Hand-over note after the customer visit

The customer is a brand that sells household goods online. It wants a round robot vacuum cleaner that also takes its existing clip-on mop plate, at 50,000 a year. It sits at the lower end of the middle price range, so cost counts at every step. Each one travels singly by parcel, and a broken or missing part means a return. Owners must be able to empty it, clear hair and change brushes without tools.

**Where it works.** Flats with hard floors, short rugs, pets and stairs.
- It must go under furniture with 90 mm of clearance and pass between chair legs 370 mm apart.
- It must cross door strips 4 mm high.
- It drives at 0.25 m/s or more and will hit walls at full speed every day.
- It should notice most furniture before touching it. Returns of the present model blame glass doors and dark cupboards.
- It must not fall down stairs.

**Ratings.** 14.8 V, 25 W, 90 minutes on a charge. Dirt capacity 0.6 litres. Not over 3 kg, so that it can be lifted with one hand.

**UV-C light.** The brand advertises a lamp that shines on the floor. It must go out when the robot is lifted.

**What it must fit.**
- The present dock gives 20 V and 1 A through two sprung contacts 97 mm apart, 52 mm behind the robot's front edge. They touch anything 10 to 12 mm above the floor.
- The mop plate's clips need two slots of 4.5 x 21 mm, 144.5 mm between centres, 37.5 mm behind the body's centre.

**The maker** is a plastics moulder with hand assembly benches. Tools may have side slides but no unscrewing cores. Nobody on the line sets or adjusts anything, so parts must go together one way only.

The designer's answer:

I start with energy, because the pack is the largest thing I can't shape. Ninety minutes at 25 W is 37.5 Wh. Four 18650 cells of 2.6 Ah in series would give 14.8 V x 2.6 Ah = 38.5 Wh. That is enough by 3 percent when new, and too little once they age. More cells would cost money and space that I don't have, so I stay at four but take 3.4 Ah cells of the same size. They cost more, and hold 50.3 Wh when new and 40.3 at 80 percent of their capacity. I design for a mass of 2.5 kg.

**Stacking the height**

The pack measures 134 x 19 x 38 mm with its cells two high, and it lies across the nose above the caster. Its underside is at 32.4 mm and its top at 70.4. Deck, cover disc and rim bring the robot to 79 mm. A scanning turret would stand some 20 mm higher and miss the 90 mm limit. So I look ahead with five ultrasonic transducers in the bumper. Infrared reflection would be cheaper, but glass and black cupboards are just what it misses.

A D-shaped body would reach into corners. The wheels, however, can't sit on the centre line. Each sprung wheel housing is 104 mm long, and with the axle there it would run into the roller head. The axle therefore lies 51 mm behind the centre, and in a turn on the spot the nose swings at 216 mm radius. A square front 330 mm wide would swing its corners at 272 mm. I keep the circle.

The roller lies 50 mm ahead of the centre, the bin between the wheels and the fan behind the bin. The fan could stay in the chassis, but then the clean side of the filter would need a seal that parts at every emptying. I put filters, fan and lamp in one block that slides out with the bin. The only air joint left towards the robot is a soft rubber boot at the bin's front. The price is three sprung electrical contacts, which also kill fan and lamp when the bin is out.

This layout costs dirt capacity. The bin's inside is about 120 x 49 x 86 mm, or 0.50 litres. Wheels limit its width, and roller and fan its length.

**Driving**

A 370 motor at 5,000 rpm drives a 65 mm tyre through four stages of 36 to 13 teeth, 58.8 to 1. That gives 85 rpm, or 0.29 m/s. Its 4 mN m becomes 0.18 N m after losses: 5.5 N at each tyre, 11 N together.

The hard case is the caster on a door strip. Its roller has a radius of 12.5 mm, and a 4 mm edge needs a push of 1.08 times its load. With a third of the weight on it, that is 8.8 N. The wheels can do it if the tyres grip.

At the last mesh, 0.18 N m on a 10.8 mm pitch radius is 16.7 N. With 4.5 mm of face, module 0.6 and a form factor of 0.3, the root stress is 21 MPa, and 38 MPa at the 0.33 N m peak. The early stages are 2.4 mm wide; at that width the last would see 71 MPa at peak, more than acetal stands. Hence acetal gears with a wide last stage. All five gear trains draw on the same four acetal gears, so a few tools serve everything.

The tyre overhangs the axle's main bush by 21 mm. A second bush 11 mm further out takes the tilt: 10 N at the tyre puts about 19 N on it. The gearcase halves that hold both bushes are glass-filled nylon. The case is itself the suspension arm. A spring of about 6.6 N on a 19.5 mm horn starts the wheel down with 2.5 N when the floor falls away, and pushes less as it drops.

**Picking up**

The roller runs at about 1,030 rpm from a 385 motor through 7.7 to 1. It rides in a head that floats by 4 degrees, so it rises over rugs. Its core could be a twisted aluminium profile, but that is bought metal and needs machined ends. I mould two identical ABS halves. Split in the middle, each twists little enough for straight slides to leave its bristle channels. Two side brushes at 133 rpm reach 182 mm from the centre line, past the body's edge. A felt strip closes the gap behind the mouth.

**Walls, stairs and light**

At 0.29 m/s, 2.5 kg carries 0.105 J. The bumper moves 4 mm. Two coil springs hold it forward with 3 N, and switches trip after 1.2 mm. Rubber buffers act in the last 2 mm; stopping in 1.7 mm means 62 N on average and about 120 N at the peak. Without them the shell would take the blow hard.

Four infrared sensors look down, two at the nose and two at the flanks. With the caster trailing, the front pair lies 26 mm ahead of its contact, which leaves 0.09 s to stop. Just after backing, the roller points forward and the lead shrinks to 4.5 mm, or 0.016 s. The controller must then creep until the caster has swung round.

Each wheel arm holds a switch closed through a cam. When a wheel drops, the switch opens and a transistor cuts the lamp's return, so putting it out doesn't depend on the controller. The switches scatter by 6 mm of wheel travel, so the cam begins to let go at 2 mm and has let go by 8. If it began at 9 mm, the lamp could stay lit up to 15. A door strip can drop a wheel that far too. Driving forward, the controller therefore lets the drives run on for 0.3 s, a time to be tried on door strips; in reverse it stops them at once.

**Making it**

At 50,000 a year most of the pieces I design are injection moulded. Chassis, shell, housings and bumper are ABS: 3 mm in the chassis floor and the shell's wall, mostly 1.8 to 2.5 mm elsewhere. Walls lean 0.6 degrees, and edges where the mould halves shut on each other lean 3 degrees. Thread-forming screws go into plain bosses, so no core has to unscrew. The bin is clear polycarbonate, so the owner sees how full it is once it is out. The top disc is smoked acrylic over touch keys, with no button gaps to collect dust. Charging plates are stamped brass, nickel plated, 10.5 mm above the floor where the dock's contacts reach.

I buy motors, pack, switches, transducers, sintered bushes, the HEPA filter, the UV tube with its inverter, and the bristles.

One main board lies flat above the roller head. Its leads run beside the board tray and past the bin bay, with slack at the wheel arms, head and bumper. Each kind of lead has a plug that fits no other kind of socket, and left and right twins sit in opposite halves of the board. Leads get at most 30 mm to spare, too little to reach the twin's socket: those of the front floor sensors come nearest, 120 mm long with 150 to go.

Wheel modules, brush drives, roller head and fan block are built on side benches. The first three drop into the chassis from above. Then come the board and pack, the bin with its fan block from the rear, and the shell, screwed from below with eight screws. The bumper goes on from the front. Its leads are plugged in through hatches in the deck, which the disc then covers. The disc is taped down, so a repair that reaches those plugs means lifting it.

For the owner, a button frees the bin and the bin pulls off the fan block. Two grips open the roller guard, and the roller tilts out. Screws in the caster's cap would call for a driver, so two snap hooks hold it, ramped to yield to a pull. The opening round the caster's roller reaches 7 mm further forward than the roller needs; a fingertip there pulls the cap off, and roller and axle come out. The side brushes snap on and off, so they can travel beside the robot in the box. Nothing else sticks out of the body's circle.

**Check against the brief**

- Clearance of 90 mm: met, 79 mm.
- Chair legs 370 mm apart: met driving straight, 330 mm body and 364 mm over the soft brushes. It can't turn on the spot there and must back out.
- Mass, 3 kg at most: not shown yet. 2.5 kg is what I design for; the masses of all pieces must be added up.
- Speed of 0.25 m/s: met, 0.29 m/s at rated load.
- Ninety minutes at 25 W: met with a new pack, 50.3 Wh against 37.5. To be tested with an aged one: at 80 percent of its capacity it holds 40.3 Wh, which leaves 2.8 for losses and the way to the dock.
- Dirt, 0.6 litres: missed, 0.50. Question to the buyer: will that do, or may bin and robot grow 10 mm taller, to 89 mm? That would only just hold 0.6 litres and would clear the lowest furniture by 1 mm, so both must be checked first.
- Door strips of 4 mm: to be tested. Grip decides, and the roller guard, 3.2 mm above the floor, must ride up on its ramp.
- Wall hits, parcel drops, stairs ahead, and sight of glass and dark furniture: to be tested.
- Stairs behind: missed. No sensor looks at the floor behind the wheels, so the robot can back over an edge. Two more sensors must look down far enough behind the wheels to stop it, clear of the mop plate, whose outline the buyer must send.
- Lamp out when lifted: missed for small lifts. It goes out only once a wheel has dropped somewhere between 2 and 8 mm, so a slighter lift, or one of the nose alone, leaves it lit. This needs a safety test before sale. The caster must sink and open a third switch when the nose is lifted; room for that travel between its roller and stem must still be found.
- Dock and mop plate: met, plates 96.8 mm apart for contacts at 97, 52 mm behind the front edge and 10.5 mm above the floor; slots of 4.5 x 21 mm, 144.5 mm between centres and 37.5 mm behind the body's centre, as given.
- Emptying, brush changes and clearing hair without tools: met for bin, roller, side brushes and caster. Pulling the bin off its seal may take about 30 N, and the caster's cap may let go at about 11 N, less when pulled at its opening. Both are estimates to be tested, the cap's in the parcel drops too.
- One-way assembly without adjustment: met for the plugs, as no lead reaches its twin's socket. Missed in the floor sensors: lamp and detector fit each other's seats, so the two must get different shapes or keys. The rest to be tried on the line.
- Price: not costed. Pieces, tools and bench time must be priced before release.

The model below has neither the caster's switch nor the rear sensors, nor keys for the floor sensors' lamps and detectors, and its bin is the one of 0.50 litres. Switch, sensors, keys and the lamp's safety test hold up its release, and so do the sums of mass and price and the buyer's answers on bin and mop plate.

design.py (build123d, millimetres) builds the pieces and their assembly, and ends with product, the parts list, where each made piece names the folder of its shop programs. Its other words: bodies: what moves as one, the first standing still; joins: how the copies of a body hold; joints: a tree, each at 0 in the pose drawn; stops: copies that meet at the end of a range; couples: gears, screws, belts and cables; followers: pushed along until they touch; rolls: how it runs on the floor; springs: their two ends; cables: drawn only; order: each copy with the way it comes from, and how far; show: about six seconds of the product at work; along: threaded on before the wire is fixed; bends: pressed aside as the other moves; limbs: a latch, tab or flap that bends as part of its piece; yearly: how many are made in a year; spec: the ratings, loads, sizes and flows of such a product; drives: what moves each axis. Part 1 of 5:

FILE: design.py
"""Robot vacuum cleaner, 330 x 79 mm. The front is -y and the robot's left is +x."""

import itertools
import math

from build123d import *
from build123d.topology import SkipClean


# Mouldings
WALL = 2
THIN = 1.8  # gearcases, housings and covers
DRAFT, PIN_DRAFT, SHUT_OFF = 0.6, 0.75, 3  # the last: edges beside which the mould's halves shut on each other
COVE, SHELL_COVE, RIB_COVE = 1, 1.5, 0.6  # inside corners between walls, in shell and bumper, and at the roots of ribs
LAND, SHORT_SEAT = 2.8, 3.9  # the straight part of a moulded press seat; a short seat is straight throughout
LEAD_IN = 0.3
SMALL_PILOT, SMALL_CLEAR, SMALL_BOSS, SMALL_HEAD = 1.8, 2.5, 5, 4.8  # thread-forming screw 2.2
PILOT, CLEAR, BOSS, HEAD = 2.35, 3.2, 6, 6.4  # thread-forming screw 2.9
SIDES = (1, -1)  # left, right

# Body
BODY_R, HEIGHT = 165, 79
SHOULDER_R, SHOULDER_Z = 164.5, 72  # where the wall meets the chamfer
RIM_R, RIM_INNER_R, GROOVE_R = 158, 141, 138.5
SKIRT_Z, SHELF_Z, BELLY_Z = 19, 18, 11
FLOOR_T, SHELL_T, BUMPER_T, RIB = 3, 3, 2.3, 1.6
FLOOR_Z, SHELF_TOP = BELLY_Z + FLOOR_T, SHELF_Z + FLOOR_T
BELLY_R, CHASSIS_R, POD_R = 150, 162.5, 141
NOSE_R, NOSE_TOP = 153, 26
DECK_R, DECK_Z = 142, 71.5
DECK_TOP = DECK_Z + 2.5
DISC_R, DISC_T, DISC_EYE, DISC_EYE_D = 134, 3, (0, -107), 5
DISC_PEGS, DISC_PEG_D = ((0, -125), (104, 60), (-104, 60)), 3
HATCHES = ((66, 92, -96, -54), (-92, -66, -96, -54), (-30, -6, -28, -2))  # in the deck, over the plugs of bumper and shell
COAMING_R, COAMING_TOP, COAMING_Y = 161.6, 44, 50  # the chassis's rear rim, inside the shell
GUSSETS = range(12, 61, 8)  # degrees behind the flank
GAP_SLANT = math.tan(math.radians(21))
SHELL_END_Y, BUMPER_END_Y, CHEEK_Y = 9.5, -1, -28
STEP_Y, STEP_X, RAMP = -18, 133, 4
TOWERS = [(s * x, y) for x, y in ((32.7, -134), (98, -91.4), (130, -19.4), (92.2, 108.2)) for s in SIDES]
TOWER_D, TOWER_BORE, TOWER_TOP = 11.4, 7.4, 52
POD = [(57, -94.5), (74.5, -103), (74.5, -117), (81, -127), (95, -160)]
WELL_X, WELL_REAR, WELL_FRONT, BULKHEAD_TOP = 83, -12, -111, 18
NOSE_NOTCH, NOSE_NOTCH_ANGLE = (14, 3.5, 1.2), 49.5  # along the shelf's edge, into it, deep; degrees from the front
MOP_SLOT = (70, 74.5, 27, 48)

# Bumper
BUMPER_TRAVEL = 4
MESH_R, MESH_T, MESH_Z, MESH_ARC = 163.9, 0.4, (29, 64), 83.7  # the arc to each side of the front
MESH_HOLE, MESH_PITCH, MESH_ROWS, MESH_BLOCK, MESH_BLOCKS = 1.7, 2.8, 13, 8, 21
MESH_RISE = MESH_PITCH * math.sin(math.radians(60))
MESH_CORNER, MESH_MARGIN, MESH_MIDDLE = 2.5, 0.3, MESH_R + MESH_T / 2
SONAR_ANGLES, SONAR_Z, SONAR_D, SLEEVE_D = (-75, -37.5, 0, 37.5, 75), 46.5, 16, 19
SLEEVE_FACE, RECEIVER_FACE = 163.5, 162.6
SONAR_PAD_R, SONAR_PAD_W, SONAR_PAD_Z, SONAR_SINK = 161, 22, 34.5, 21  # the wall is thicker round each sleeve, and countersunk for its bead
RECEIVERS, RECEIVER_D = ((-75, 16), (0, -16), (0, 16), (75, -16)), 8  # angle, offset along the wall
LIP_R, LIP_Z = 154.5, 14
CATCH_W, CATCH_Z = 9, 30.5
BUMPER_PEG, BUMPER_PEG_L, BUMPER_PEG_W, BUMPER_LIFT = (145.5, -19.3), 8, 4, 3.2  # the lift takes the pegs over the deck
RETURN_X, RETURN_Y, RETURN_Z, RETURN_GUIDE = 112, (-97.5, -79), 65, 13  # return springs
BUMP_SWITCH, BUMP_SWITCH_Z, FINGER_X = (80, -110), 59.6, 94
LEVER_HINGE, LEVER_L, LEVER_T, LEVER_REST, LEVER_RANGE = (-8.5, 8.2), 28, 0.3, 10, (-2.3, 8.5)  # the switch trips 2.4 degrees from rest, after 1.2 mm of the bumper's travel
BUFFER, BUFFER_D, BUFFER_L, BUFFER_GAP = (22, -138, 65), 10, 6, 2  # rubber buffers take the blow in the second half of the travel

# Gearing that wheels, side brushes and roller share
MODULE, PINION_TEETH, WHEEL_TEETH, SHIFT, BACKLASH = 0.6, 13, 36, 0.25, 0.12
CENTRES = MODULE * (PINION_TEETH + WHEEL_TEETH) / 2
IDLER_CENTRES = MODULE * (WHEEL_TEETH - 2 * SHIFT)
STAGE = WHEEL_TEETH / PINION_TEETH
GEAR_W, LAST_W, LEVEL, FIRST_LEVEL, PINION_W, ROOT_ROUND = 2.4, 4.5, 2.9, 2.1, 3.2, 0.15  # the last stage, which bears the most, is the widest
SHAFT_FLAT, SHAFT_PLAY = 0.25, 0.04  # of the motors' shafts
CLUSTER_L, LONG_CLUSTER_L, OUTPUT_L, CLIP_ROOM = LEVEL + GEAR_W, LEVEL + LAST_W, 6.8, (9.4, 2)
GATE_R, OUTPUT_GATE_R, GATE_RING = 4, 7, (2.4, 0.3)  # where the gears' flat faces are fed; width and depth of the ring that faces a gate
CASE_W = 17.4
PIN_D, PIN_L, PIN_Z, ROLLER_PIN_Z = 2, 14, (-1.9, 1, 2.8), 0.7
PIN_SEAT, PIN_SLIP, PIN_ROOM = 1.98, 2.06, 0.7  # a pin is pressed home at one end; the other slips in and has room for the longest pin
SHAFT_D, SQUARE, SQUARE_L, HEX, HEX_T = 3.96, 2.8, 4.6, 7, 2.8
CLIP_GROOVE, CLIP_T, CLIP_PLAY, CLIP_SETBACK = 3.2, 0.6, 0.03, 1.43  # DIN 6799 3.2, so far under a shaft's square
BUSH_BOSS, BUSH_SEAT, BUSH_L, BUSH_SETBACK, SHOULDER_HOLE = 11.4, 7.92, 6, 1.55, 4.8
SHORT_SHAFT, AXLE_L = 11.8, 27.3
JOURNAL_D, JOURNAL_L, TIP_BUSH = 2.46, 3.2, (2.5, 5, 3)  # the axle's tip runs in a second bush, in the outer gearcase

# Motors: can diameter, can length, shaft, shaft's length, boss, boss's height, screw pitch, thread
MOTOR_370 = (24.4, 30.8, 2, 8, 6.4, 1.2, 17, 3)
MOTOR_320 = (24.4, 18.7, 2, 8, 6, 1.2, 17, 2)
MOTOR_385 = (27.7, 37.8, 2.3, 12, 10, 2, 16, 2.5)
MOTOR_FAN = (27.7, 14, 2.3, 10, 10, 2, 16, 2.5)
ENCODER_TAIL, MOTOR_THREAD_L = 5.5, 4

# Wheel modules
WHEEL_X, WHEEL_Y, TYRE_R, TYRE_W, RIM_D, TREADS = 87, 51, 32.5, 15, 57, 20
ARM_X, PIVOT_Y, PIVOT_Z, ARM_DROP = 103.8, -1, 34, 18
ARM_HALF, ARM_TURN = 14.2, 24.9  # half the case's width; the train turns so much at each gear
COLLAR_L, TRUNNION_D = 8, 8
HORN = (0, 19.5)  # from the pivot
CAM_R, CAM_ROOT, CAM_FALL, CAM_DWELL, CAM_OPEN, CAM_END, CAM_FOLLOWER = 22, 18.2, 1.1, 22, 29, 37, 20  # radii; degrees above the rearward line
HOOD_X, HOOD_Y, HOOD_TOP = (75.2, 96, 131), (-18, 12.6, 86.4), 68.3
HOOD_EARS, HOOD_EAR_D, HOOD_EAR_Z = ((135.4, 44), (70.8, 20.5), (70.8, 68)), 10, 22
COVER_SCREW, COVER_TOP, COVER_SEAT = (112, 82.3), BELLY_Z + WALL, FLOOR_Z + 2
CORNER_TONGUE = (127.8, 130.6, -12.5, -4.5)  # lies on the chassis beside the trunnion's saddle, and takes its load
COVER_RIB_X, COVER_RIB_Y, COVER_RIB_H = 129, (-7, 69), 8  # its outer face, ends and height; it ties the saddle and the lower stop together
ARM_SPRING_X, ANCHOR_Y = 124.9, 52
DROP_SWITCH_X = 134.5
TYRE_SLOT = (77, 98.5, 11.5, 87)
CASE_WINDOW = (103.2, 122, 32, 71)

# Side brushes
BRUSH_X, BRUSH_Y, BRUSH_R, HUB_R, BRUSH_ARM_R = 111, -75, 71, 13, 27
BRUSH_ARMS = 4
BRUSH_POSE = (-43, -92)
HUB_Z, CORE_R, CORE_FLANGE, CORE_SLOT, CORE_FINGER, CORE_BARB = (4.2, 6.8, 14.5), 6.1, 14, 4, 2.6, 0.45  # the hub's foot, floor and top
SIDE_HEADING, SIDE_ZIGZAG, SIDE_HALF = 74, 55, 13.6
SIDE_EARS = ((13, -17), (39, 22.5))  # along and across the train
SIDE_TOP = SHELF_TOP + CASE_W

# Caster
CASTER_Y, CASTER_R, CASTER_TRAIL, CASTER_WELL_R, CASTER_ROOF = -116.5, 24.2, 11, 25, 28.5
CASTER_ROLLER_R, CASTER_ROLLER_W = 12.5, 14
CASTER_HOOKS, CASTER_HOOK_R, CASTER_HOOK_Z = (30, 150), 21.75, 18  # the cap's snap hooks: degrees from the left, their outer face, and the edge that they catch on
STEM_D, STEM_HEAD, STEM_TOP, STEM_END, CLIP_Z, TURRET_TOP = 5, (6.4, 0.8), 32.8, 22.4, 23.3, CASTER_ROOF - 1
STEM_TIP_D, STEM_SHOULDER = 4, CLIP_Z + 0.75  # the tip is drawn down for the clip's groove
TURRET_RING, TURRET_RING_GAP = (20, 21.6), 0.6

# Roller head
ROLLER_Y, ROLLER_Z, ROLLER_R, ROLLER_TWIST, ROLLER_ROWS, ROW_TURN = -50, 18.8, 18.8, 110, 4, 45
ROLLER_BORE, CHANNEL = 12, ((7.2, 1.25), (9.7, 2.65))  # the corners of a channel's floor and mouth; its walls spread by more than a half's twist to either side
CHANNEL_LAND = (9.5, 3.3)  # where the land beside a channel meets the flat
PLUG_RIM, PLUG_RIM_L, PLUG_LUG_L = (10.2, 11.4), 2.5, 7
ROLLER_X = (-72, 58.7)
HEAD_X, TUNNEL_R = (-81.3, 64), 20.5
HEAD_PIVOT, HEAD_TRUNNION_D, HEAD_FLOAT = (-106, 24), 4.4, 4
HEAD_COLLAR = (6.8, WELL_X - 0.2)  # round each trunnion, and how far out it reaches
HEAD_REST, HEAD_REST_D = (-44, 26), 4
ROLLER_MOTOR = (-80, 40)
ROLLER_HEADING = -75  # from the motor to its cluster; it keeps the idler's teeth off the pinion
ROLLER_LEVEL = MOTOR_385[5] + 0.4  # where cluster and idler begin; the cluster's wheel passes over the motor's boss
HEAD_SCREWS, PLATE_SCREW = ((-86.5, 11.6), (-47, 43)), (-87, 48.5)
SPOUT_X, SPOUT_Z, SPOUT_END = 33, (23.5, 40.4), -14
GUARD_Z, LIP_T, APRON_Z, APRON_FRONT = 3.2, 1.4, 9, -92.3
MOUTH_X, MOUTH_FRONT, MOUTH_REAR, CROSSBARS = (-77, 61), (-55.5, -62), -38.1, (-38, 28.8)
LATCH_X, LATCH_W, LATCH_Z, LATCH_LEAN = (-72.6, 55.5), 13, 18, 0.2
BRACKET_RIBS, BRACKET_END, BRACKET_Z = ((-62.3, -53.7, -45.2), (45.4,)), -14.4, (12, 20)  # behind the tunnel
HOOKS, HOOK_Y, HOOK_Z = ((-72, 1), (56.5, -1)), (-82.5, -74.5), 19  # x, and the way that the barb points
TRAY_Z, TRAY_Y = 53.5, (-95, -13.5)
TRAY_EARS, TRAY_SCREW, TRAY_SEAT = ((90, -113), (-90, -113), (-90, -26)), (72.5, -17.4), 17

# Bin and fan block
BIN_FRONT, BIN_REAR, BIN_TOP, BIN_X, BLOCK_X = -8.7, 100.2, 65, 62.5, 66.6
BIN_FLARE = (79, 84)
BAY_X, BAY_REAR_X, RAIL_Z = 63.2, 67.5, (30, 33.3)
INLET = (-30, 30, 27.5, 40)
BIN_RIB_X, BIN_NOTCH = -55.5, (-23, 17, 97.6, 0.6)
FLAP_PEGS, FLAP_PEG_Z = (-22, 0, 22), 44.5
BLOCK_FRONT, WING_X = 101.3, 73.7
SPIGOT_Y, FILTER_X, FILTER_Y, FILTER_Z = 84.6, 52, (87, 97), (15.3, 60.7)  # the filters' seat
FILTER_GAP, TAPE_T, TAPE_W = 1, 1.5, 12  # foam tape lines the seat, and the filters squeeze it by a third
BIN_BARBS, BIN_BARB_Y = (-30, 30), 94
BLOCK_SCREWS = [(s * x, y) for x, y in ((58, 111), (46, 147.5)) for s in SIDES]
FAN_Y, FAN_DECK_Z, FAN_PLATE_Z, IMPELLER_D, EYE_D, BLADES = 132.6, 36, 52, 55, 24, 7
IMPELLER_Z, SHROUD_Z = 40.6, 49.4
NECK, NECK_H, NECK_GAP, POST_SPIGOT = (13.4, 14.6), 4.2, 0.4, 5.4  # the shroud's neck runs in a groove of the inlet plate
PLATE_INSET, PLATE_SEAL_T = 0.9, 1.35  # the fan block's walls squeeze the inlet plate's seal by a fifth
WIRE_HOLE, WIRE_HOLE_D, GROMMET = (-55, 128), 6, (4, 9, 1.5)  # the grommet's bore, flange and flange thickness
LAMP, BEZEL, LAMP_WINDOW, LAMP_SCREW_X = (5, 112.3), (94, 14.6), (63, 10), 46.4
LAMP_WINDOW_X, LAMP_Z = 6.3, 15.5
CHIMNEY_D, CHIMNEY_TOP = 4.4, 7  # the lamp's rubber caps lead its wires through the plated bezel
INVERTER, INVERTER_Z, INVERTER_PITCH = (-38, 132), 19, 32
BUTTON_Y, BUTTON_D, BUTTON_TRAVEL, RELEASE_SCREWS = 149, 13.6, 2.5, ((13, 153), (-13, 153))
RELEASE = [(17, 138.8), (18.5, 150, 12), (26, 158.5), (27, 170)]
LATCH_SLOT, LATCH_HALF = (-8, 8, 124, 132), 5.5
CONTACT_X, CONTACT_SCREW_Y, STUD_Y, CONTACT_Z = (-46, -36, -26), 104, 120, 68

# Electrics
BOARD, BOARD_Z, BOARD_T = (-70, 70, -96, -24), 59, 1.6
BOARD_SCREWS = ((16, -90), (-16, -90), (43, -66), (-52, -80), (54, -42), (-54, -42))
KEYS, KEY_D, KEY_WINDOW, POWER_WINDOW = ((0, -84), (28, -60), (-28, -60), (55, -60), (-55, -60)), 10, 16, 22
DIGITS = (0, -60)
PACK_Y, PACK_Z, PACK_L, CELL_D = -108, 32.4, 134, 19  # an 18650 cell with its strap and sleeve
CRADLE_X, CRADLE_D = 47, 19.4
PLATE_X, PLATE_Y, PLATE_L, PLATE_W, PLATE_T, PLATE_TAB = 48.4, -113, 40, 32.7, 0.5, 6
TAG_Y, TAG_W, TAG_RISE = 5.2, 2.8, 10  # push-on tag 2.8 x 0.5 to IEC 61210
CLIFFS = ((63, -132, 25.5), (-63, -132, -25.5), (150.5, 27.7, 90), (-150.5, 27.7, -90))  # x, y, turn
CLIFF_WINDOW, CLIFF_SCREW, CLIFF_FLANGE, CLIFF_BOARD_T, CLIFF_LEADS = (27.4, 8.4), 9.5, 2.1, 1.2, -3.5
CLIFF_DEPTH, CLIFF_TOE, OPTIC_Z, PANE, PANE_X = 9, 16, 1.2, (11.7, 5.8, 1), 6.55  # lamp and detector lean so many degrees, to one spot on the floor
ROCKER, ROCKER_CUT, ROCKER_SEAT = (-90, 95.8), (19.2, 13), 17.6
SWITCH_L, SWITCH_H, SWITCH_T, SWITCH_PITCH, SWITCH_PX, SWITCH_FREE, SWITCH_TRAVEL = 19.8, 10.2, 6.4, 9.5, -2.5, 8.9, 0.9
SWITCH_TAGS = {"common": -8, "open": 0.8, "closed": 8}
# Side-entry sockets: pitch, the body's reach before and behind the pins, its height, and its width beyond an end pin
PH, PICO = "JST PH", "Molex PicoBlade"
PLUG_SERIES = {PH: (2, 6.25, 1.35, 4.8, 1.95), PICO: (1.25, 4.45, 1.05, 3.5, 1.5)}
PLUG_SETBACK = 6.25  # of the pins from the board's edge
# Plugs of the main board: series, pins, the edge (degrees that the mouth faces) and the place along it. A lead fits only the sockets of its own kind
PLUGS = {
    "bumper left": (PH, 8, 0, -86), "front left": (PH, 5, 0, -70), "bump left": (PICO, 2, 0, -60), "roller": (PH, 2, 0, -52), "brush left": (PICO, 3, 0, -44), "flank left": (PICO, 4, 0, -36),
    "bumper right": (PH, 8, 180, -86), "front right": (PH, 5, 180, -70), "bump right": (PICO, 2, 180, -60), "battery": (PH, 6, 180, -49), "brush right": (PICO, 3, 180, -38), "flank right": (PICO, 4, 180, -30),
    "wheel left": (PH, 9, 90, 45), "wheel right": (PH, 9, 90, -47), "switch": (PH, 4, 90, -30), "bin": (PH, 3, 90, -17),
}


# Sketches and features that all pieces use
def shape(*corners):
    """A polygon; a third number rounds that corner."""
    with BuildSketch() as sketch:
        Polygon(*[c[:2] for c in corners], align=None)
        for x, y, radius in (c for c in corners if len(c) > 2 and c[2]):
            fillet(sketch.vertices().sort_by_distance((x, y, 0))[0], radius)
    return sketch.sketch


def both_sides(half):
    """Corners on the left, then their mirror images."""
    return [*half, *[(-c[0], *c[1:]) for c in reversed(half)]]


def rect(x0, x1, y0, y1, radius=0):
    return shape((x0, y0, radius), (x1, y0, radius), (x1, y1, radius), (x0, y1, radius))


def centred(at, length, width, radius=0):
    return rect(at[0] - length / 2, at[0] + length / 2, at[1] - width / 2, at[1] + width / 2, radius)


def discs(places, d):
    with BuildSketch() as sketch:
        with Locations(*places):
            Circle(d / 2)
    return sketch.sketch


def stadium(at, length, width, turn=0):
    with BuildSketch() as sketch:
        with Locations(at):
            SlotOverall(length, width, rotation=turn)
    return sketch.sketch


def hexagon(across):
    with BuildSketch() as sketch:
        RegularPolygon(across / 2, 6, major_radius=False)
    return sketch.sketch


def grown(sketch, by, kind=Kind.INTERSECTION):
    with BuildSketch() as bigger:
        add(sketch)
        offset(amount=by, kind=kind)
    return bigger.sketch


def arch(at, radius, foot, draft=DRAFT):
    """A round-topped opening whose sides spread by the draft down to the foot."""
    x, y = at
    wide = radius + (y - foot) * math.tan(math.radians(draft))
    with BuildSketch() as sketch:
        with BuildLine():
            Polyline((x - radius, y), (x - wide, foot), (x + wide, foot), (x + radius, y))
            ThreePointArc((x + radius, y), (x, y + radius), (x - radius, y))
        make_face()
    return sketch.sketch


def band(start, middle, end, width):
    """A curved wall through three points, with round ends."""
    with BuildSketch() as sketch:
        with BuildLine() as line:
            ThreePointArc(start, middle, end)
        SlotArc(line.edge(), width)
    return sketch.sketch


def polar(radius, degrees, about=(0, 0)):
    return about[0] + radius * math.cos(math.radians(degrees)), about[1] + radius * math.sin(math.radians(degrees))


def heading(a, b):
    return math.degrees(math.atan2(b[1] - a[1], b[0] - a[0]))


def drafted(sketches, z0, z1, draft=DRAFT, on=Plane.XY):
    """Solids that have the outline at z0 and narrow toward z1 (or spread, with a negative draft)."""
    solids, way = [], math.copysign(1, z1 - z0)
    for sketch in sketches if isinstance(sketches, list) else [sketches]:
        for face in sketch.faces():
            solid = Solid.extrude(face.moved(Pos(0, 0, z0)), (0, 0, z1 - z0))
            if draft:
                sides = [f for f in solid.faces() if abs(f.normal_at().Z) < 0.5]
                solid = solid.draft(sides, Plane((0, 0, z0), z_dir=(0, 0, way)), draft)
            solids.append(solid.moved(on.location))
    return solids


def pad(sketches, z0, z1, draft=DRAFT, on=Plane.XY):
    add(drafted(sketches, z0, z1, draft, on))


def pocket(sketches, z0, z1, draft=DRAFT, on=Plane.XY):
    add(drafted(sketches, z0, z1, draft, on), mode=Mode.SUBTRACT)


def pierce(sketches, z0, z1, on=Plane.XY):
    pocket(sketches, z0, z1, 0, on)


def cored(places, d, mouth, end, on=Plane.XY):
    """Holes on tapered pins, which have the diameter d 4 mm inside the mouth."""
    pocket(discs(places, d + 0.1), mouth, end, PIN_DRAFT, on)


def seat(places, d, mouth, end):
    """Press seats: a straight land at the far end, and a drafted lead to it."""
    land = end + math.copysign(LAND, mouth - end) if abs(mouth - end) > SHORT_SEAT else mouth
    pierce(discs(places, d), land, end)
    if land != mouth:
        pocket(discs(places, d), land, mouth, -PIN_DRAFT)


def lead_in(places, d, face, inward):
    """Chamfers the mouths of holes in the face at this z; inward is 1 or -1 along z."""
    r = d / 2
    add([spun((0, -inward * LEAD_IN), (r + 2 * LEAD_IN, -inward * LEAD_IN), (r - 0.1, inward * (LEAD_IN + 0.1)), (0, inward * (LEAD_IN + 0.1)), at=(*at, face)) for at in places], mode=Mode.SUBTRACT)


def trim(sketch, z0, z1, draft=DRAFT, on=Plane.XY):
    add(drafted(sketch, z0, z1, draft, on), mode=Mode.INTERSECT)


def cove(builder, radius=COVE, where=lambda x, y, z: True):
    """Rounds the corners in which the last feature meets the rest; where: which of them, by their middles."""
    fillet(builder.edges(Select.NEW).filter_by(lambda edge: where(*edge @ 0.5)), radius)


def cove_floor(builder, level, axis=Axis.Z):
    """Rounds the last pocket's walls into its floor, which lies at this level."""
    fillet(builder.edges(Select.LAST).filter_by_position(axis, level - 0.1, level + 0.1), COVE)


def spun(*corners, start=90, arc=360, at=(0, 0, 0)):
    """The solid that a profile of (radius, z) sweeps about z."""
    section = Plane.XZ.rotated((0, 0, start)) * shape(*corners).face()
    return Solid.revolve(section, arc, Axis.Z).moved(Pos(*at))


def ruled(*stations, on=Plane.XY):
    """A loft with straight sides through (sketch, z) stations."""
    return Solid.make_loft([s.face().outer_wire().moved(on.location * Pos(0, 0, z)) for s, z in stations], ruled=True)


def mirrored(part, about=Plane.YZ):
    with BuildPart() as other:
        add(part.mirror(about))
    return other.part


def radial(angle):
    """The plane that faces outward at this angle from the front: x along the wall, y up."""
    return Plane.XZ.rotated((0, 0, angle))


def cliff_place(x, y, turn):
    return Pos(x, y) * Rot(0, 0, turn)


ALONG_X, ALONG_Y = Plane.YZ, Plane.XZ  # sketches of (y, z) that rise with x, and of (x, z) that rise with -y


# Body
def behind_gap(y):
    """All that lies behind the slanted line that meets the wall at y."""
    return shape(*both_sides([(100, y - 65 * GAP_SLANT), (175, y + 10 * GAP_SLANT), (175, 175)]))


def before_gap(y):
    return shape(*both_sides([(175, -175), (175, y + 10 * GAP_SLANT), (100, y - 65 * GAP_SLANT)]))


def belly(inset, top):
    """The rear underside, raised by inset."""
    def plan(lean, ramp):
        x, y = STEP_X + ramp - 0.6 * inset, SHELL_END_Y + inset - lean
        front = STEP_Y - ramp + 0.6 * inset
        return shape(*both_sides([(x, front), (x, y - (BODY_R - x) * GAP_SLANT), (175, y + 10 * GAP_SLANT), (175, 175)]))

    rise = SHELF_Z - BELLY_Z
    with BuildPart() as solid:
        add(spun((0, BELLY_Z + inset), (BELLY_R - 0.3 * inset, BELLY_Z + inset, 0 if inset else 12), (CHASSIS_R - 0.3 * inset, SKIRT_Z + inset), (CHASSIS_R - 0.3 * inset, top), (0, top)))
        add(ruled((plan(0, -RAMP / rise), BELLY_Z + inset - 1), (plan(0.2, RAMP * (rise + 1) / rise), SHELF_Z + inset + 1), (plan(0.2, RAMP * (rise + 1) / rise), top + 1)), mode=Mode.INTERSECT)
    return solid.part


def pod(inset, top):
    """The nose under the caster and the charging plates, raised by inset."""
    plan = shape(*both_sides(POD))
    with BuildPart() as solid:
        add(spun((0, BELLY_Z + inset), (POD_R - 0.3 * inset, BELLY_Z + inset, 0 if inset else 10), (POD_R + 11 - 0.3 * inset, SHELF_Z + inset + 0.7), (POD_R + 11 - 0.3 * inset, top), (0, top)))
        trim(grown(plan, -inset) if inset else plan, BELLY_Z - 1, top + 1, -1)
    return solid.part


def side_place(side):
    """A side gearcase: its output on the origin, its train along x."""
    return Pos(side * BRUSH_X, BRUSH_Y) * Rot(0, 0, SIDE_HEADING)


def plate_place(side):
    return Pos(side * PLATE_X, PLATE_Y) * Rot(0, 0, 90 - 90 * side)


def spot(place, x, y):
    return tuple((place * Pos(x, y)).position)[:2]


def cover_plan(side):
    corners = [(95.3, -14), (124.5, -14), (131.2, -7.3), (131.2, 76.4, 4), (120, 76.4), (120, 88, 2), (104, 88, 2), (104, 76.4), (TYRE_SLOT[1], 76.4), (TYRE_SLOT[1], TYRE_SLOT[2]), (95.3, TYRE_SLOT[2])]
    return shape(*[(side * c[0], *c[1:]) for c in corners])


def well_plan():
    return shape(*both_sides([(57.1, -94.1), (74.9, -102.7), (74.9, WELL_FRONT), (WELL_X, WELL_FRONT), (WELL_X, WELL_REAR)]))


def bay_plan(more=0):
    return shape(*both_sides([(BAY_X + more, BIN_FRONT - 0.8 - more), (BAY_X + more, BIN_FLARE[0] - 1 - more / 2), (BAY_REAR_X + more, BIN_FLARE[1] - 1 - more / 2), (BAY_REAR_X + more, 143 if more else 175)]))


SIDE_BOSSES = [spot(side_place(s), *ear) for s in SIDES for ear in SIDE_EARS]
CLIFF_BOSSES = [spot(cliff_place(*c), 0, CLIFF_SCREW) for c in CLIFFS]
HOOD_BOSSES = [(s * x, y) for s in SIDES for x, y in HOOD_EARS]
SIDE_EAR_Z = SIDE_TOP - 2 * THIN
ROCKER_RECESS = (ROCKER[0] - 12.2, ROCKER[0] + 12.2, TYRE_SLOT[3] - 0.2, ROCKER[1] + 9.4)


def chassis_ribs(side):
    """They tie the rear rim to the floor and the bay."""
    runs = ((133, 56), (133, 72), (106, 92), (69, 110), (69, 128))  # from x, at y
    return [rect(side * x, side * math.sqrt((COAMING_R - 1.3) ** 2 - y**2), y - 1, y + 1) for x, y in runs]


def make_chassis():
    pivot_z, cradle_z = HEAD_PIVOT[1], PACK_Z + CRADLE_D / 2
    with BuildPart() as envelope:
        pad(discs([(0, 0)], 2 * NOSE_R), SHELF_Z, 60, 0)
        add([belly(0, 30), pod(0, 30)])
    with BuildPart() as chassis:
        pad(centred((0, 0), 340, 340), BELLY_Z - 1, SHELF_TOP, 0)
        add([belly(FLOOR_T, 30), pod(FLOOR_T, 30)], mode=Mode.SUBTRACT)
        fillet(chassis.edges().filter_by_position(Axis.Z, FLOOR_Z - 0.1, FLOOR_Z + 0.1).filter_by_position(Axis.Y, POD[1][1] - 3, POD[0][1]), FLOOR_T / 2)  # behind the nose
        base = BELLY_Z + 1
        pad(discs(TOWERS, TOWER_D), base, TOWER_TOP)
        cove(chassis, where=lambda x, y, z: abs(y) > 30)  # the step in the floor braces the other two
        pad(bay_plan(2.3), base, RAIL_Z[0])  # the bin slides on these walls
        cove(chassis, where=lambda x, y, z: abs(x) > BAY_X and y < 143)
        pierce(discs(HOOD_BOSSES, HOOD_EAR_D + 0.4), FLOOR_Z, FLOOR_Z + COVE)  # the wheel housings' ears stand on the floor
        pad([rect(s * WELL_X - s, s * (WELL_X + 2.2), WELL_FRONT - 2, WELL_REAR + 2) for s in SIDES], base, pivot_z)
        cove(chassis, where=lambda x, y, z: abs(x) > WELL_X + 2)
        pad(rect(-WELL_X, WELL_X, WELL_REAR - 1, WELL_REAR + 2), base, BULKHEAD_TOP)
        r, roof = CASTER_WELL_R + 2.2, CASTER_ROOF + WALL
        add(spun((0, base), (r + 1.5, base), (r + 1.5, FLOOR_Z), (r, FLOOR_Z, COVE), (r - 0.2, roof), (0, roof), at=(0, CASTER_Y, 0)))
        pad(discs([(0, CASTER_Y)], STEM_D + 5), CASTER_ROOF, STEM_TOP)
        cove(chassis)
        pad(rect(-9.5, 9.5, -NOSE_R, -141.5), base, SHELF_TOP)
        pad([cliff_place(*c) * centred((0, 0), CLIFF_WINDOW[0] + 3.4, CLIFF_WINDOW[1] + 3.4) for c in CLIFFS], base, NOSE_TOP)
        pad(discs(CLIFF_BOSSES, SMALL_BOSS), base, NOSE_TOP)
        pad(discs(SIDE_BOSSES, SMALL_BOSS), base, SIDE_EAR_Z)
        pad(discs(HOOD_BOSSES, BOSS), base, HOOD_EAR_Z)
        pad(discs(TRAY_EARS, BOSS), base, 28)
        pad(rect(ROCKER_RECESS[0] - WALL, ROCKER_RECESS[1] + WALL, TYRE_SLOT[3], ROCKER_RECESS[3] + WALL), base, ROCKER_SEAT + WALL)
        pad(rect(ROCKER_RECESS[0] - WALL, -TYRE_SLOT[1], 76, TYRE_SLOT[3] + 1), base, COVER_SEAT - 0.1)  # the wheel housing backs this tongue of the floor
        pad([centred((s * CRADLE_X, PACK_Y), 2.2, CRADLE_D + 5.4) for s in SIDES], base, cradle_z + 1.5)
        cove(chassis)
        add(envelope.part, mode=Mode.INTERSECT)
        rim = [(COAMING_R - 2.5, SHELF_TOP - 1.5), (COAMING_R, SHELF_TOP - 1.5), (COAMING_R - 0.25, COAMING_TOP), (COAMING_R - 2.25, COAMING_TOP)]
        with BuildPart(mode=Mode.PRIVATE) as coaming:
            add(spun(*rim, start=0, arc=180))
            trim(rect(BAY_REAR_X + 2.6, 170, COAMING_Y, 170), BELLY_Z, 60)
        add([coaming.part, coaming.part.mirror(Plane.YZ)])
        add([rib & envelope.part for s in SIDES for rib in drafted(chassis_ribs(s), base, 30)])
        cove(chassis, RIB_COVE, lambda x, y, z: z < 29.9)
        nose = [(NOSE_R - 3.4, SHELF_TOP), (NOSE_R - 3.4, SHELF_TOP - 1), (NOSE_R - 0.1, SHELF_TOP - 1), (NOSE_R - 0.2, NOSE_TOP), (NOSE_R - 2.1, NOSE_TOP), (NOSE_R - 2.2, SHELF_TOP, COVE)]
        add(spun(*nose, start=179.5, arc=181))
        # openings
        pocket(well_plan(), BELLY_Z - 1, 40, -DRAFT)
        pocket(bay_plan(), BELLY_Z - 1, 40, -DRAFT)
        pierce(rect(-BAY_X, BAY_X, WELL_REAR - 1, BIN_FRONT), BULKHEAD_TOP, 40)
        for s in SIDES:
            pierce([grown(cover_plan(s), 0.2), rect(s * TYRE_SLOT[0], s * (TYRE_SLOT[1] + 1), *TYRE_SLOT[2:]), rect(s * MOP_SLOT[0], s * MOP_SLOT[1], *MOP_SLOT[2:])], BELLY_Z - 1, COVER_SEAT + 1)
        pocket(rect(*ROCKER_RECESS), BELLY_Z - 1, ROCKER_SEAT)  # the switch lies flush, where no sill can turn it off
        pocket(rect(ROCKER_RECESS[0] - 4, ROCKER_RECESS[0] - 1.6, TYRE_SLOT[3] - 1, TYRE_SLOT[3] + 1.2), FLOOR_Z, ROCKER_SEAT + WALL + 1, -DRAFT)  # the wheel cover's corner passes here
        pierce(centred(ROCKER, *ROCKER_CUT), BELLY_Z, ROCKER_SEAT + WALL + 1)
        pocket(discs(TOWERS, TOWER_BORE), BELLY_Z - 1, TOWER_TOP - WALL)
        add(spun((0, BELLY_Z - 1), (CASTER_WELL_R + 0.1, BELLY_Z - 1), (CASTER_WELL_R - 0.1, CASTER_ROOF, COVE), (0, CASTER_ROOF), at=(0, CASTER_Y, 0)), mode=Mode.SUBTRACT)
        pocket(rect(-13.5, 13.5, -100, -90), BELLY_Z - 1, CASTER_ROOF)
        pocket(rect(-7.5, 7.5, -160, -143.4), BELLY_Z - 1, SHELF_Z)  # the bumper's middle tab runs here
        pocket([cliff_place(*c) * centred((0, 0), CLIFF_WINDOW[0] + 0.3, CLIFF_WINDOW[1] + 0.3) for c in CLIFFS], BELLY_Z - 1, NOSE_TOP + 1)
        pierce(discs([(s * BRUSH_X, BRUSH_Y) for s in SIDES], BUSH_BOSS + 0.4), BELLY_Z, SHELF_TOP + 1)
        slots = [rect(e * (PLATE_L / 2 - 1.1), e * (PLATE_L / 2 + 0.3), -PLATE_TAB / 2 - 0.2, far + 0.2) for e, far in ((-1, PLATE_TAB / 2), (1, TAG_Y + TAG_W / 2))]
        pierce([plate_place(s) * slot for s in SIDES for slot in slots], BELLY_Z - 1, FLOOR_Z + 1)
        along, into, deep = NOSE_NOTCH
        pierce([Rot(0, 0, s * NOSE_NOTCH_ANGLE) * centred((0, -NOSE_R), along, 2 * into) for s in SIDES], SHELF_Z - 1, SHELF_Z + deep)
        # ledge for the tray's rear screw, saddles and pilots
        pad(rect(TRAY_SCREW[0] - 6, WELL_X + 1, TRAY_SCREW[1] - 3.8, WELL_REAR + 1), TRAY_SEAT - WALL, TRAY_SEAT, 0)
        for s in SIDES:
            pierce(discs([HEAD_PIVOT], HEAD_TRUNNION_D + 0.4), s * (WELL_X - 2), s * (WELL_X + 3), ALONG_X)
        mouth = Pos(PACK_Y, cradle_z) * shape(*both_sides([(CRADLE_D / 2, 0), (CRADLE_D / 2 + 1.4, 2)]))
        pierce([discs([(PACK_Y, cradle_z)], CRADLE_D), mouth], -CRADLE_X - 3, CRADLE_X + 3, ALONG_X)
        pierce(discs(TOWERS, CLEAR), TOWER_TOP - 3, TOWER_TOP + 1)
        pierce(discs([TRAY_SCREW], CLEAR), BELLY_Z, TRAY_SEAT + 1)
        pierce(discs([(0, CASTER_Y)], STEM_D - 0.04), CASTER_ROOF - 1, STEM_TOP + 1)  # the stem's knurl bites here
        cored(CLIFF_BOSSES, SMALL_PILOT, NOSE_TOP, FLOOR_Z + 3)
        cored(SIDE_BOSSES, SMALL_PILOT, SIDE_EAR_Z, SHELF_TOP + 2)
        cored(HOOD_BOSSES, PILOT, HOOD_EAR_Z, FLOOR_Z)
        cored(TRAY_EARS, PILOT, 28, SHELF_TOP - 1.2)
    return chassis.part


def rim_profile(inset, foot, floor):
    """The wall, chamfer and rim down to the deck, inset from the skin; closed to the axis at floor."""
    return [(0, foot), (BODY_R - inset, foot), (BODY_R - inset, SKIRT_Z + 0.5), (SHOULDER_R - inset, SHOULDER_Z - 0.4 * inset), (RIM_R - 0.4 * inset, HEIGHT - inset),
            (RIM_INNER_R + 0.6 * inset, HEIGHT - inset), (GROOVE_R + 0.6 * inset, floor), (0, floor)]


def skin(groove=0):
    corners = rim_profile(0, SKIRT_Z, DECK_TOP)
    return spun(corners[0], corners[1], (*corners[3], 1.5), (*corners[4], 1.5), (*corners[5], 0.8), (*corners[6], groove), corners[7])


def skin_room(inset, floor, radius=0):
    corners = rim_profile(inset, SKIRT_Z - 1, floor)
    return spun(*corners[:2], *[(*corner, radius) for corner in corners[3:6]], (*corners[6], radius and radius + inset), corners[7])


def release_plan(more=0):
    plan = shape(*both_sides(RELEASE))
    return grown(plan, more) if more else plan


SWITCH_BOSSES = [(s * (BUMP_SWITCH[0] + e * SWITCH_PITCH / 2), BUMP_SWITCH[1]) for s in SIDES for e in SIDES]
CONTACT_BOSSES = [(x, CONTACT_SCREW_Y) for x in CONTACT_X]


def guide_windows(more=0):
    """The steel over each spring's tongue comes down through the deck here; more: how far into the spring's seat."""
    return [rect(s * (RETURN_X - 2), s * (RETURN_X + 2), RETURN_Y[1] - RETURN_GUIDE - 1, RETURN_Y[1] + more) for s in SIDES]


def buffer_wall(side, y, toward, brace):
    """A wall with its face at y, and the rib that backs it."""
    x, half = side * BUFFER[0], BUFFER_D / 2 + 1
    return shape(*[(x + u, y + toward * v) for u, v in both_sides([(half, 0), (half, RIB), (RIB / 2, RIB), (RIB / 2, brace)])])


BUFFER_FOOT = BUFFER[2] - BUFFER_D / 2 - 1


def make_top_shell():
    seat_y = RETURN_Y[1]
    with BuildPart() as room:
        add(skin_room(SHELL_T, DECK_Z, SHELL_COVE))
        trim(behind_gap(SHELL_END_Y + WALL), SKIRT_Z - 2, HEIGHT)
        cove(room, where=lambda x, y, z: abs(x) > 100 and z > SKIRT_Z)
        add(spun((0, SKIRT_Z - 1), (NOSE_R - 1.9, SKIRT_Z - 1), (NOSE_R - 2.5, DECK_Z, COVE), (0, DECK_Z)))
        pocket([rect(s * (BAY_X + 0.3), s * (BAY_X + 1.7), BIN_FRONT, BIN_FLARE[0] - 2) for s in SIDES], RAIL_Z[1], HEIGHT, -0.5)  # these keep the bin on its rails
        cove(room)
        pocket([rect(s * (BAY_REAR_X + 0.4), s * (BAY_REAR_X + 1.8), BLOCK_FRONT + 1, 135) for s in SIDES], RAIL_Z[1], HEIGHT, -0.5)
        cove(room)
        pocket(discs(TOWERS, BOSS), TOWER_TOP, HEIGHT, -DRAFT)
        cove(room, RIB_COVE)
        pocket([Rot(0, 0, 90 + s * (angle - 90)) * rect(DECK_R + 8, BODY_R, -RIB / 2, RIB / 2) for s in SIDES for angle in GUSSETS], 50, HEIGHT, -DRAFT)
        cove(room, RIB_COVE)
        pocket(discs(SWITCH_BOSSES, SMALL_BOSS), BUMP_SWITCH_Z + SWITCH_T, HEIGHT, -DRAFT)
        pocket(discs(CONTACT_BOSSES, SMALL_BOSS), CONTACT_Z, HEIGHT, -DRAFT)
        pocket([rect(x + e * 3.2, x + e * 4.4, CONTACT_SCREW_Y + 2.5, CONTACT_SCREW_Y + 5.5) for x in CONTACT_X for e in SIDES], CONTACT_Z - 1, HEIGHT, -DRAFT)
        pocket([rect(s * (RETURN_X - 4.5), s * (RETURN_X + 4.5), seat_y, seat_y + 1.6) for s in SIDES], RETURN_Z - 4.5, HEIGHT, -DRAFT)  # spring seats
        pocket([centred((s * (PACK_L / 2 + 1.1), PACK_Y + 4), 1.4, 8) for s in SIDES], 60, HEIGHT, -DRAFT)  # the pack's end stops
        pocket([centred((s * CRADLE_X, PACK_Y + e * (CELL_D / 2 + 1.2)), 10, 1.4) for s in SIDES for e in SIDES], 62, HEIGHT, -DRAFT)
        pocket([buffer_wall(s, BUFFER[1] + 0.06, 1, 10) for s in SIDES], BUFFER_FOOT, HEIGHT, -DRAFT)
    with BuildPart() as cheeks:  # the inner wall that shows in the gaps
        add(spun((0, NOSE_TOP + 0.2), (NOSE_R, NOSE_TOP + 0.2), (NOSE_R - 0.5, DECK_TOP), (0, DECK_TOP)))
        trim(rect(-170, 170, CHEEK_Y, 20), DECK_TOP, NOSE_TOP, SHUT_OFF)
    with BuildPart() as shell:
        add(skin(SHELL_COVE))
        trim(behind_gap(SHELL_END_Y), SKIRT_Z - 1, HEIGHT + 1)
        add(ruled((before_gap(SHELL_END_Y), HEIGHT - 2.5), (before_gap(SHELL_END_Y + 3.5), HEIGHT + 1)), mode=Mode.SUBTRACT)  # the rim's ends are bevelled
        pad(discs([(0, 0)], 2 * DECK_R), NOSE_TOP + 1, DECK_TOP, 0)
        add(cheeks.part)
        add(room.part, mode=Mode.SUBTRACT)
        pierce(discs([(0, 0)], 2 * CHASSIS_R + 0.4), SKIRT_Z - 1, SHELF_TOP + 0.2)
        pad([rect(s * (RETURN_X - 0.8), s * (RETURN_X + 0.8), seat_y - RETURN_GUIDE, seat_y + 0.5) for s in SIDES], RETURN_Z - 1.9, RETURN_Z + 1.9)  # tongues in the springs
        pierce(guide_windows(), RETURN_Z + 1.9, DECK_TOP + 1)
        pocket(rect(-WING_X - 0.4, WING_X + 0.4, 136, 175), SKIRT_Z - 1, BIN_TOP + 0.4)
        pocket(release_plan(0.3), BIN_TOP - 1, HEIGHT + 1)
        # windows in the deck
        pierce([rect(*LATCH_SLOT), centred(DIGITS, 27, 21, 1), discs(KEYS[:1], POWER_WINDOW), *[centred(at, KEY_WINDOW, KEY_WINDOW, 2) for at in KEYS[1:]]], DECK_Z - 1, DECK_TOP + 1)
        pierce([*[rect(*hatch, 3) for hatch in HATCHES], discs(DISC_PEGS, DISC_PEG_D + 0.3)], DECK_Z - 1, DECK_TOP + 1)
        pierce([stadium((s * BUMPER_PEG[0], BUMPER_PEG[1] + BUMPER_TRAVEL / 2), BUMPER_TRAVEL + BUMPER_PEG_L + 0.1, BUMPER_PEG_W + 0.9, 90) for s in SIDES], DECK_Z - 1, DECK_TOP + 1)
        cored(TOWERS, PILOT, TOWER_TOP, DECK_Z)
        pierce(discs(SWITCH_BOSSES + CONTACT_BOSSES, SMALL_PILOT), BIN_TOP, DECK_TOP)
    return shell.part


def make_top_disc():
    with BuildPart() as disc:
        pad(discs([(0, 0)], 2 * DISC_R), 0, DISC_T, 0)
        chamfer(disc.edges().group_by(Axis.Z)[-1], 1.2)
        add(spun((0, DISC_T - 0.5), (DISC_EYE_D / 2 - 0.5, DISC_T - 0.5), (DISC_EYE_D / 2, DISC_T), (0, DISC_T), at=(*DISC_EYE, 0)), mode=Mode.SUBTRACT)
        pad(discs(DISC_PEGS, DISC_PEG_D), 0, -2, 5)  # these centre it on the deck
    return disc.part


def mesh_field(r0, r1, margin):
    """The mesh's outline, bent round the front between two radii."""
    arc = MESH_ARC - math.degrees(margin / MESH_R)
    low, high = MESH_Z[0] + margin, MESH_Z[1] - margin
    with BuildPart() as field:
        add(spun((r0, low), (r1, low), (r1, high), (r0, high), start=-90 - arc, arc=2 * arc))
        fillet([e for e in field.edges().filter_by(GeomType.LINE) if e.length < 10], MESH_CORNER - margin)
    return field.part


def slide_angle(angle):
    """The way that the mould's slide leaves at this angle from the front: forward, or to a side"""
    return 90 * round(angle / 90)


def sensor_holes(angle):
    """Along the wall, diameter."""
    return [(0, SLEEVE_D), *[(along, RECEIVER_D) for at, along in RECEIVERS if at == angle]]


FINGER_Y = BUMP_SWITCH[1] - polar(LEVER_L, LEVER_REST, LEVER_HINGE)[1] - LEVER_T / 2


def bumper_hollow():
    """What the flanges leave free inside the bumper's ends: they widen upward from nothing"""
    return drafted(centred((0, 0), 2 * (BODY_R - BUMPER_T) + 0.2, 350), SKIRT_Z - 1, HEIGHT, SHUT_OFF)[0]


def bumper_moulding():
    with BuildPart() as room:
        add(skin_room(BUMPER_T, DECK_Z, SHELL_COVE))
        add(drafted(behind_gap(BUMPER_END_Y - WALL), SKIRT_Z - 1, HEIGHT, -DRAFT)[0] - bumper_hollow(), mode=Mode.SUBTRACT)
        pocket([stadium((s * BUMPER_PEG[0], BUMPER_PEG[1]), BUMPER_PEG_L - 0.06, BUMPER_PEG_W - 0.06, 90) for s in SIDES], DECK_TOP - BUMPER_LIFT + 0.2, HEIGHT, -DRAFT)
        pocket([rect(s * (RETURN_X - 3.5), s * 140, RETURN_Y[0] - 1.6, RETURN_Y[0]) for s in SIDES], RETURN_Z - 4.5 - BUMPER_LIFT, HEIGHT, -DRAFT)  # the springs press here
        cove(room, RIB_COVE)
        pocket([rect(s * FINGER_X, s * 120, FINGER_Y - 1.6, FINGER_Y - 0.06) for s in SIDES], BUMP_SWITCH_Z, HEIGHT, -DRAFT)  # these press the switches' levers
        pocket([buffer_wall(s, BUFFER[1] - BUFFER_L - BUFFER_GAP, -1, 24) for s in SIDES], BUFFER_FOOT, HEIGHT, -DRAFT)
        cove(room, RIB_COVE)
        lean = (SONAR_Z - SONAR_PAD_Z) * math.tan(math.radians(DRAFT))
        pocket([Rot(0, 0, angle) * rect(-SONAR_PAD_W / 2, SONAR_PAD_W / 2, -170, -SONAR_PAD_R - lean) for angle in SONAR_ANGLES], SONAR_PAD_Z, HEIGHT, -DRAFT)
    with BuildPart() as bumper:
        add(skin())
        add(room.part, mode=Mode.SUBTRACT)
        pierce(discs([(0, 0)], 2 * RIM_INNER_R + 1), DECK_Z - 1, DECK_TOP + 0.2)
        trim(before_gap(BUMPER_END_Y), SKIRT_Z - 1, HEIGHT + 1)
        add(mesh_field(MESH_R, BODY_R + 2, 0), mode=Mode.SUBTRACT)
        for angle in SONAR_ANGLES:
            skew = math.radians(angle - slide_angle(angle))
            window = centred((163 * math.sin(skew), CATCH_Z + 1.6), CATCH_W * math.cos(skew) + 2 * abs(math.sin(skew)) + 0.6, 3.2)  # for the strip's catch
            pierce(window, 100, 170, radial(slide_angle(angle)))
    return bumper.part


def make_bumper():
    with BuildPart() as bumper:
        add(bumper_moulding())
        for angle in SONAR_ANGLES:
            pierce([discs([(along, SONAR_Z)], d) for along, d in sensor_holes(angle)], 158, 170, radial(angle))
            add(spun((0, MESH_R - SONAR_SINK / 2), (SONAR_SINK / 2 + 1, MESH_R + 1), (0, MESH_R + 1)).moved(radial(angle).location * Pos(0, SONAR_Z)), mode=Mode.SUBTRACT)
    return bumper.part

def make_bumper_strip():
    arm = 160.9
    side_tab = [(134.9, -53.3, 2), (140.4, -38, 2), (152, -37.4), (145, -62)]
    with BuildPart() as strip:
        add(spun((BODY_R, SKIRT_Z), (BODY_R, SKIRT_Z - 0.6), (160, LIP_Z, 3), (LIP_R, LIP_Z), (LIP_R, LIP_Z + WALL), (159.2, LIP_Z + WALL), (arm, 17.6), (arm + 0.1, 21.8), (162.4, 21.8), (162.45, SKIRT_Z)))
        trim(before_gap(BUMPER_END_Y), LIP_Z - 1, 25)
        pad([rect(-5.3, 5.3, -LIP_R - 1, -149.6), *[shape(*[(s * c[0], *c[1:]) for c in side_tab]) for s in SIDES]], LIP_Z, LIP_Z + WALL, 0)  # tabs under the chassis
        pad(discs([(0, -151.3), (140.5, -48), (-140.5, -48)], 3), LIP_Z + 1, SHELF_Z - 0.2, 0)
        catch = shape((-arm - 0.05, 21), (-162.3, 21), (-162.3, CATCH_Z + 0.1), (-163.2, CATCH_Z + 0.1), (-163.2, CATCH_Z + 1.2), (-162.2, CATCH_Z + 3), (-arm - 0.3, CATCH_Z + 3))  # a pin through the mesh frees it
        with BuildPart(mode=Mode.PRIVATE) as finger:
            pad(catch, -CATCH_W, CATCH_W, 0, ALONG_X)
            trim(rect(-CATCH_W / 2, CATCH_W / 2, -170, -150), 20, 40)
        add([finger.part.rotate(Axis.Z, angle) for angle in SONAR_ANGLES])
    return strip.part


def mesh_holes():
    """Each hole's way along the mesh from its middle, and its height."""
    columns = MESH_BLOCK * MESH_BLOCKS
    return [((i + j % 2 / 2 - columns / 2 + 0.25) * MESH_PITCH, sum(MESH_Z) / 2 + (j - (MESH_ROWS - 1) / 2) * MESH_RISE) for j in range(MESH_ROWS) for i in range(columns)]


def mesh_sector(start, end):
    """The perforated sheet between two angles from the front."""
    holes = [(math.degrees(along / MESH_MIDDLE), z) for along, z in mesh_holes()]
    with BuildPart() as punch:
        pad(discs([(0, 0)], MESH_HOLE), MESH_R - 1, MESH_R + 2, 0, ALONG_Y)
    with BuildPart() as sector:
        add(mesh_field(MESH_R, MESH_R + MESH_T, MESH_MARGIN))
        add(spun((BODY_R - 5, 0), (BODY_R, 0), (BODY_R, HEIGHT), (BODY_R - 5, HEIGHT), start=start - 90, arc=end - start), mode=Mode.INTERSECT)
        add([punch.part.moved(Pos(0, 0, z) * Rot(0, 0, angle)) for angle, z in holes if start - 0.4 < angle < end + 0.4], mode=Mode.SUBTRACT)
    return sector.part.solid()


def make_bumper_mesh():
    step = math.degrees(MESH_BLOCK * MESH_PITCH / MESH_MIDDLE)
    last = step * (MESH_BLOCKS / 2 - 1)
    middle = mesh_sector(-last, step - last)
    sectors = [middle.rotate(Axis.Z, k * step) for k in range(MESH_BLOCKS - 2)]
    ends = mesh_sector(-90, -last), mesh_sector(last, 90)
    with SkipClean(), BuildPart() as mesh:
        add(ends[0].fuse(*sectors, ends[1], glue=True), clean=False)
    return mesh.part


def make_sonar_sleeve():
    """Holds a transducer softly, and the wall between its bead and its flange; the transducer locks the bead. z points into the robot."""
    bore, land, wall = SONAR_D / 2 - 0.2, SLEEVE_D / 2 + 0.04, SLEEVE_FACE - SONAR_PAD_R
    bead = SONAR_SINK / 2 - (MESH_R - SLEEVE_FACE)
    with BuildPart() as sleeve:
        add(spun((bore, 0), (bead, 0), (land, bead - land), (land, wall), (11, wall), (11, wall + 1.4), (9.4, wall + 1.4), (9.3, 9), (bore, 9)))
    return sleeve.part


def tray_corners():
    """They lean the ends of the tray's side walls."""
    return drafted([rect(s * (WELL_X - 1), s * 110, *ends) for s in SIDES for ends in ((-140, WELL_FRONT - 2), (TRAY_Y[1], 10))], HEAD_PIVOT[1], HEIGHT, -SHUT_OFF)


def tray_slots():
    """Over the head's trunnions, and the pegs that limit its float."""
    pivot_y, pivot_z = HEAD_PIVOT
    lift = (HEAD_REST[0] - pivot_y) * math.sin(math.radians(HEAD_FLOAT))
    return [discs([HEAD_PIVOT], HEAD_TRUNNION_D + 0.4), arch((HEAD_REST[0] - 0.3, HEAD_REST[1] + lift - 0.6), HEAD_REST_D / 2 + 0.7, pivot_z - 1, SHUT_OFF)]


def make_board_tray():
    """Bridges the roller's well, caps the head's trunnions and carries the main board"""
    top, outside, pivot_z = TRAY_Z + THIN, WELL_X + 2.4, HEAD_PIVOT[1]
    with BuildPart() as tray:
        pad(rect(-outside, outside, WELL_FRONT - 2, TRAY_Y[1]), pivot_z, top)
        add(tray_corners(), mode=Mode.SUBTRACT)
        pocket(rect(-WELL_X - 0.4, WELL_X + 0.4, WELL_FRONT - 5, 0), pivot_z - 1, TRAY_Z)
        fillet(tray.edges().filter_by(Axis.Y).filter_by_position(Axis.Z, TRAY_Z - 0.1, TRAY_Z + 0.1), COVE)
        pierce(shape((-WELL_X + 0.2, -120), (WELL_X - 0.2, -120), (WELL_X - 0.2, -61), (62, -61), (62, -69), (21, -69), (21, TRAY_Y[0]), (-WELL_X + 0.2, TRAY_Y[0])), TRAY_Z - 2, top + 1)
        pad([rect(x - 0.7, x + 0.7, y, TRAY_Y[1] - 1) for x, y in ((-36, -94), (0, -94), (33, -66))] + [rect(-WELL_X, WELL_X, -16.8, -15.4)], top - 1, top + 1.4, 0)  # ribs
        pad(rect(-8, 8, -16, TRAY_Y[1]), TRAY_Z, top, 0)  # the gate's land
        pad(discs(TRAY_EARS, 10.6), SHELF_TOP + 4, 30)
        pocket(discs(TRAY_EARS, BOSS + 0.4), SHELF_TOP, 28, 0.6)
        pierce(discs(TRAY_EARS, CLEAR), 20, 31)
        pad(discs([TRAY_SCREW], BOSS), TRAY_SEAT, top, -0.5)
        add(spun((0, TRAY_SEAT - 1), (PILOT / 2, TRAY_SEAT - 1), (PILOT / 2, TRAY_SEAT + 11), (1.4, TRAY_SEAT + 11), (1.7, top + 2), (0, top + 2), at=(*TRAY_SCREW, 0)), mode=Mode.SUBTRACT)
        pad(discs(BOARD_SCREWS, SMALL_BOSS), top - 1, BOARD_Z)
        pierce(discs(BOARD_SCREWS, SMALL_PILOT), TRAY_Z - 1, BOARD_Z + 1)
        pierce(tray_slots(), -outside - 1, outside + 1, ALONG_X)
    return tray.part


# Gearing
def gear_outline(teeth, shift, root_round=ROOT_ROUND):
    """Involute teeth of 20 degrees, the first on +x; each flank is one arc, and so is each root."""
    pitch = MODULE * teeth / 2
    base, tip, root = pitch * math.cos(math.radians(20)), pitch + MODULE * (1 + shift), pitch - MODULE * (1.25 - shift)
    involute = lambda r: math.sqrt((r / base) ** 2 - 1) - math.acos(base / r)
    thick = MODULE * (math.pi / 2 + 2 * shift * math.tan(math.radians(20))) - BACKLASH / 2
    half = lambda r: math.degrees(thick / (2 * pitch) + involute(pitch) - involute(max(r, base)))
    radii, edges = (root + root_round, (root + 2 * tip) / 3 - 0.1, tip), []
    for k in range(teeth):
        rising, falling = ([polar(r, 360 * k / teeth + way * half(r)) for r in radii[::-way]] for way in (-1, 1))
        gap = falling[-1], polar(root, 360 * (k + 0.5) / teeth), polar(radii[0], 360 * (k + 1) / teeth - half(radii[0]))
        edges += [Edge.make_three_point_arc(*rising), Edge.make_line(rising[-1], falling[0]), Edge.make_three_point_arc(*falling), Edge.make_three_point_arc(*gap)]
    return Face(Wire(edges))


def cored_web(inner, web, width):
    add(spun((inner, web), (8.2, web), (8.3, width + 1), (inner - 0.1, width + 1)), mode=Mode.SUBTRACT)


def cluster_gear(length):
    with BuildPart() as gear:
        extrude(gear_outline(WHEEL_TEETH, -SHIFT), GEAR_W)
        extrude(gear_outline(PINION_TEETH, SHIFT), length)
        cored_web(4.8, 1.6, GEAR_W)
        pierce(discs([(0, 0)], PIN_D + 0.1), 0, length)
    return gear.part


def make_cluster_gear():
    return cluster_gear(CLUSTER_L)


def make_long_cluster_gear():
    return cluster_gear(LONG_CLUSTER_L)


def make_output_gear():
    bore = SQUARE - 0.04
    with BuildPart() as gear:
        extrude(gear_outline(WHEEL_TEETH, -SHIFT), LAST_W)
        pad(discs([(0, 0)], 6), LAST_W, OUTPUT_L)
        cored_web(6.3, 2.2, LAST_W)
        pierce(discs([(0, 0)], CLIP_ROOM[0]), 0, CLIP_ROOM[1])  # takes the shaft's clip, or the wheel case's second bush
        pierce(centred((0, 0), bore, bore), 0, OUTPUT_L)
        for face, inward in ((CLIP_ROOM[1], 1), (OUTPUT_L, -1)):
            pocket(centred((0, 0), bore, bore), face + inward * LEAD_IN, face, -35)
    return gear.part


def make_idler_gear():
    with BuildPart() as gear:
        extrude(gear_outline(WHEEL_TEETH, -SHIFT), LAST_W)
        pad(discs([(0, 0)], 5), LAST_W, LONG_CLUSTER_L)
        cored_web(3, 2.2, LAST_W)
        pierce(discs([(0, 0)], PIN_D + 0.1), 0, LONG_CLUSTER_L)
    return gear.part


def pinion(shaft):
    with BuildPart() as gear:
        extrude(gear_outline(PINION_TEETH, SHIFT, 0), PINION_W)
        pierce(discs([(0, 0)], shaft) & rect(-shaft, shaft / 2 - SHAFT_FLAT, -shaft, shaft), 0, PINION_W)
    return gear.part


PINION_BORE, ROLLER_PINION_BORE = MOTOR_370[2], MOTOR_385[2]


def make_motor_pinion():
    return pinion(PINION_BORE)


def make_roller_pinion():
    return pinion(ROLLER_PINION_BORE)


def groove(clip_z):
    return clip_z - CLIP_PLAY, clip_z + CLIP_T + CLIP_PLAY
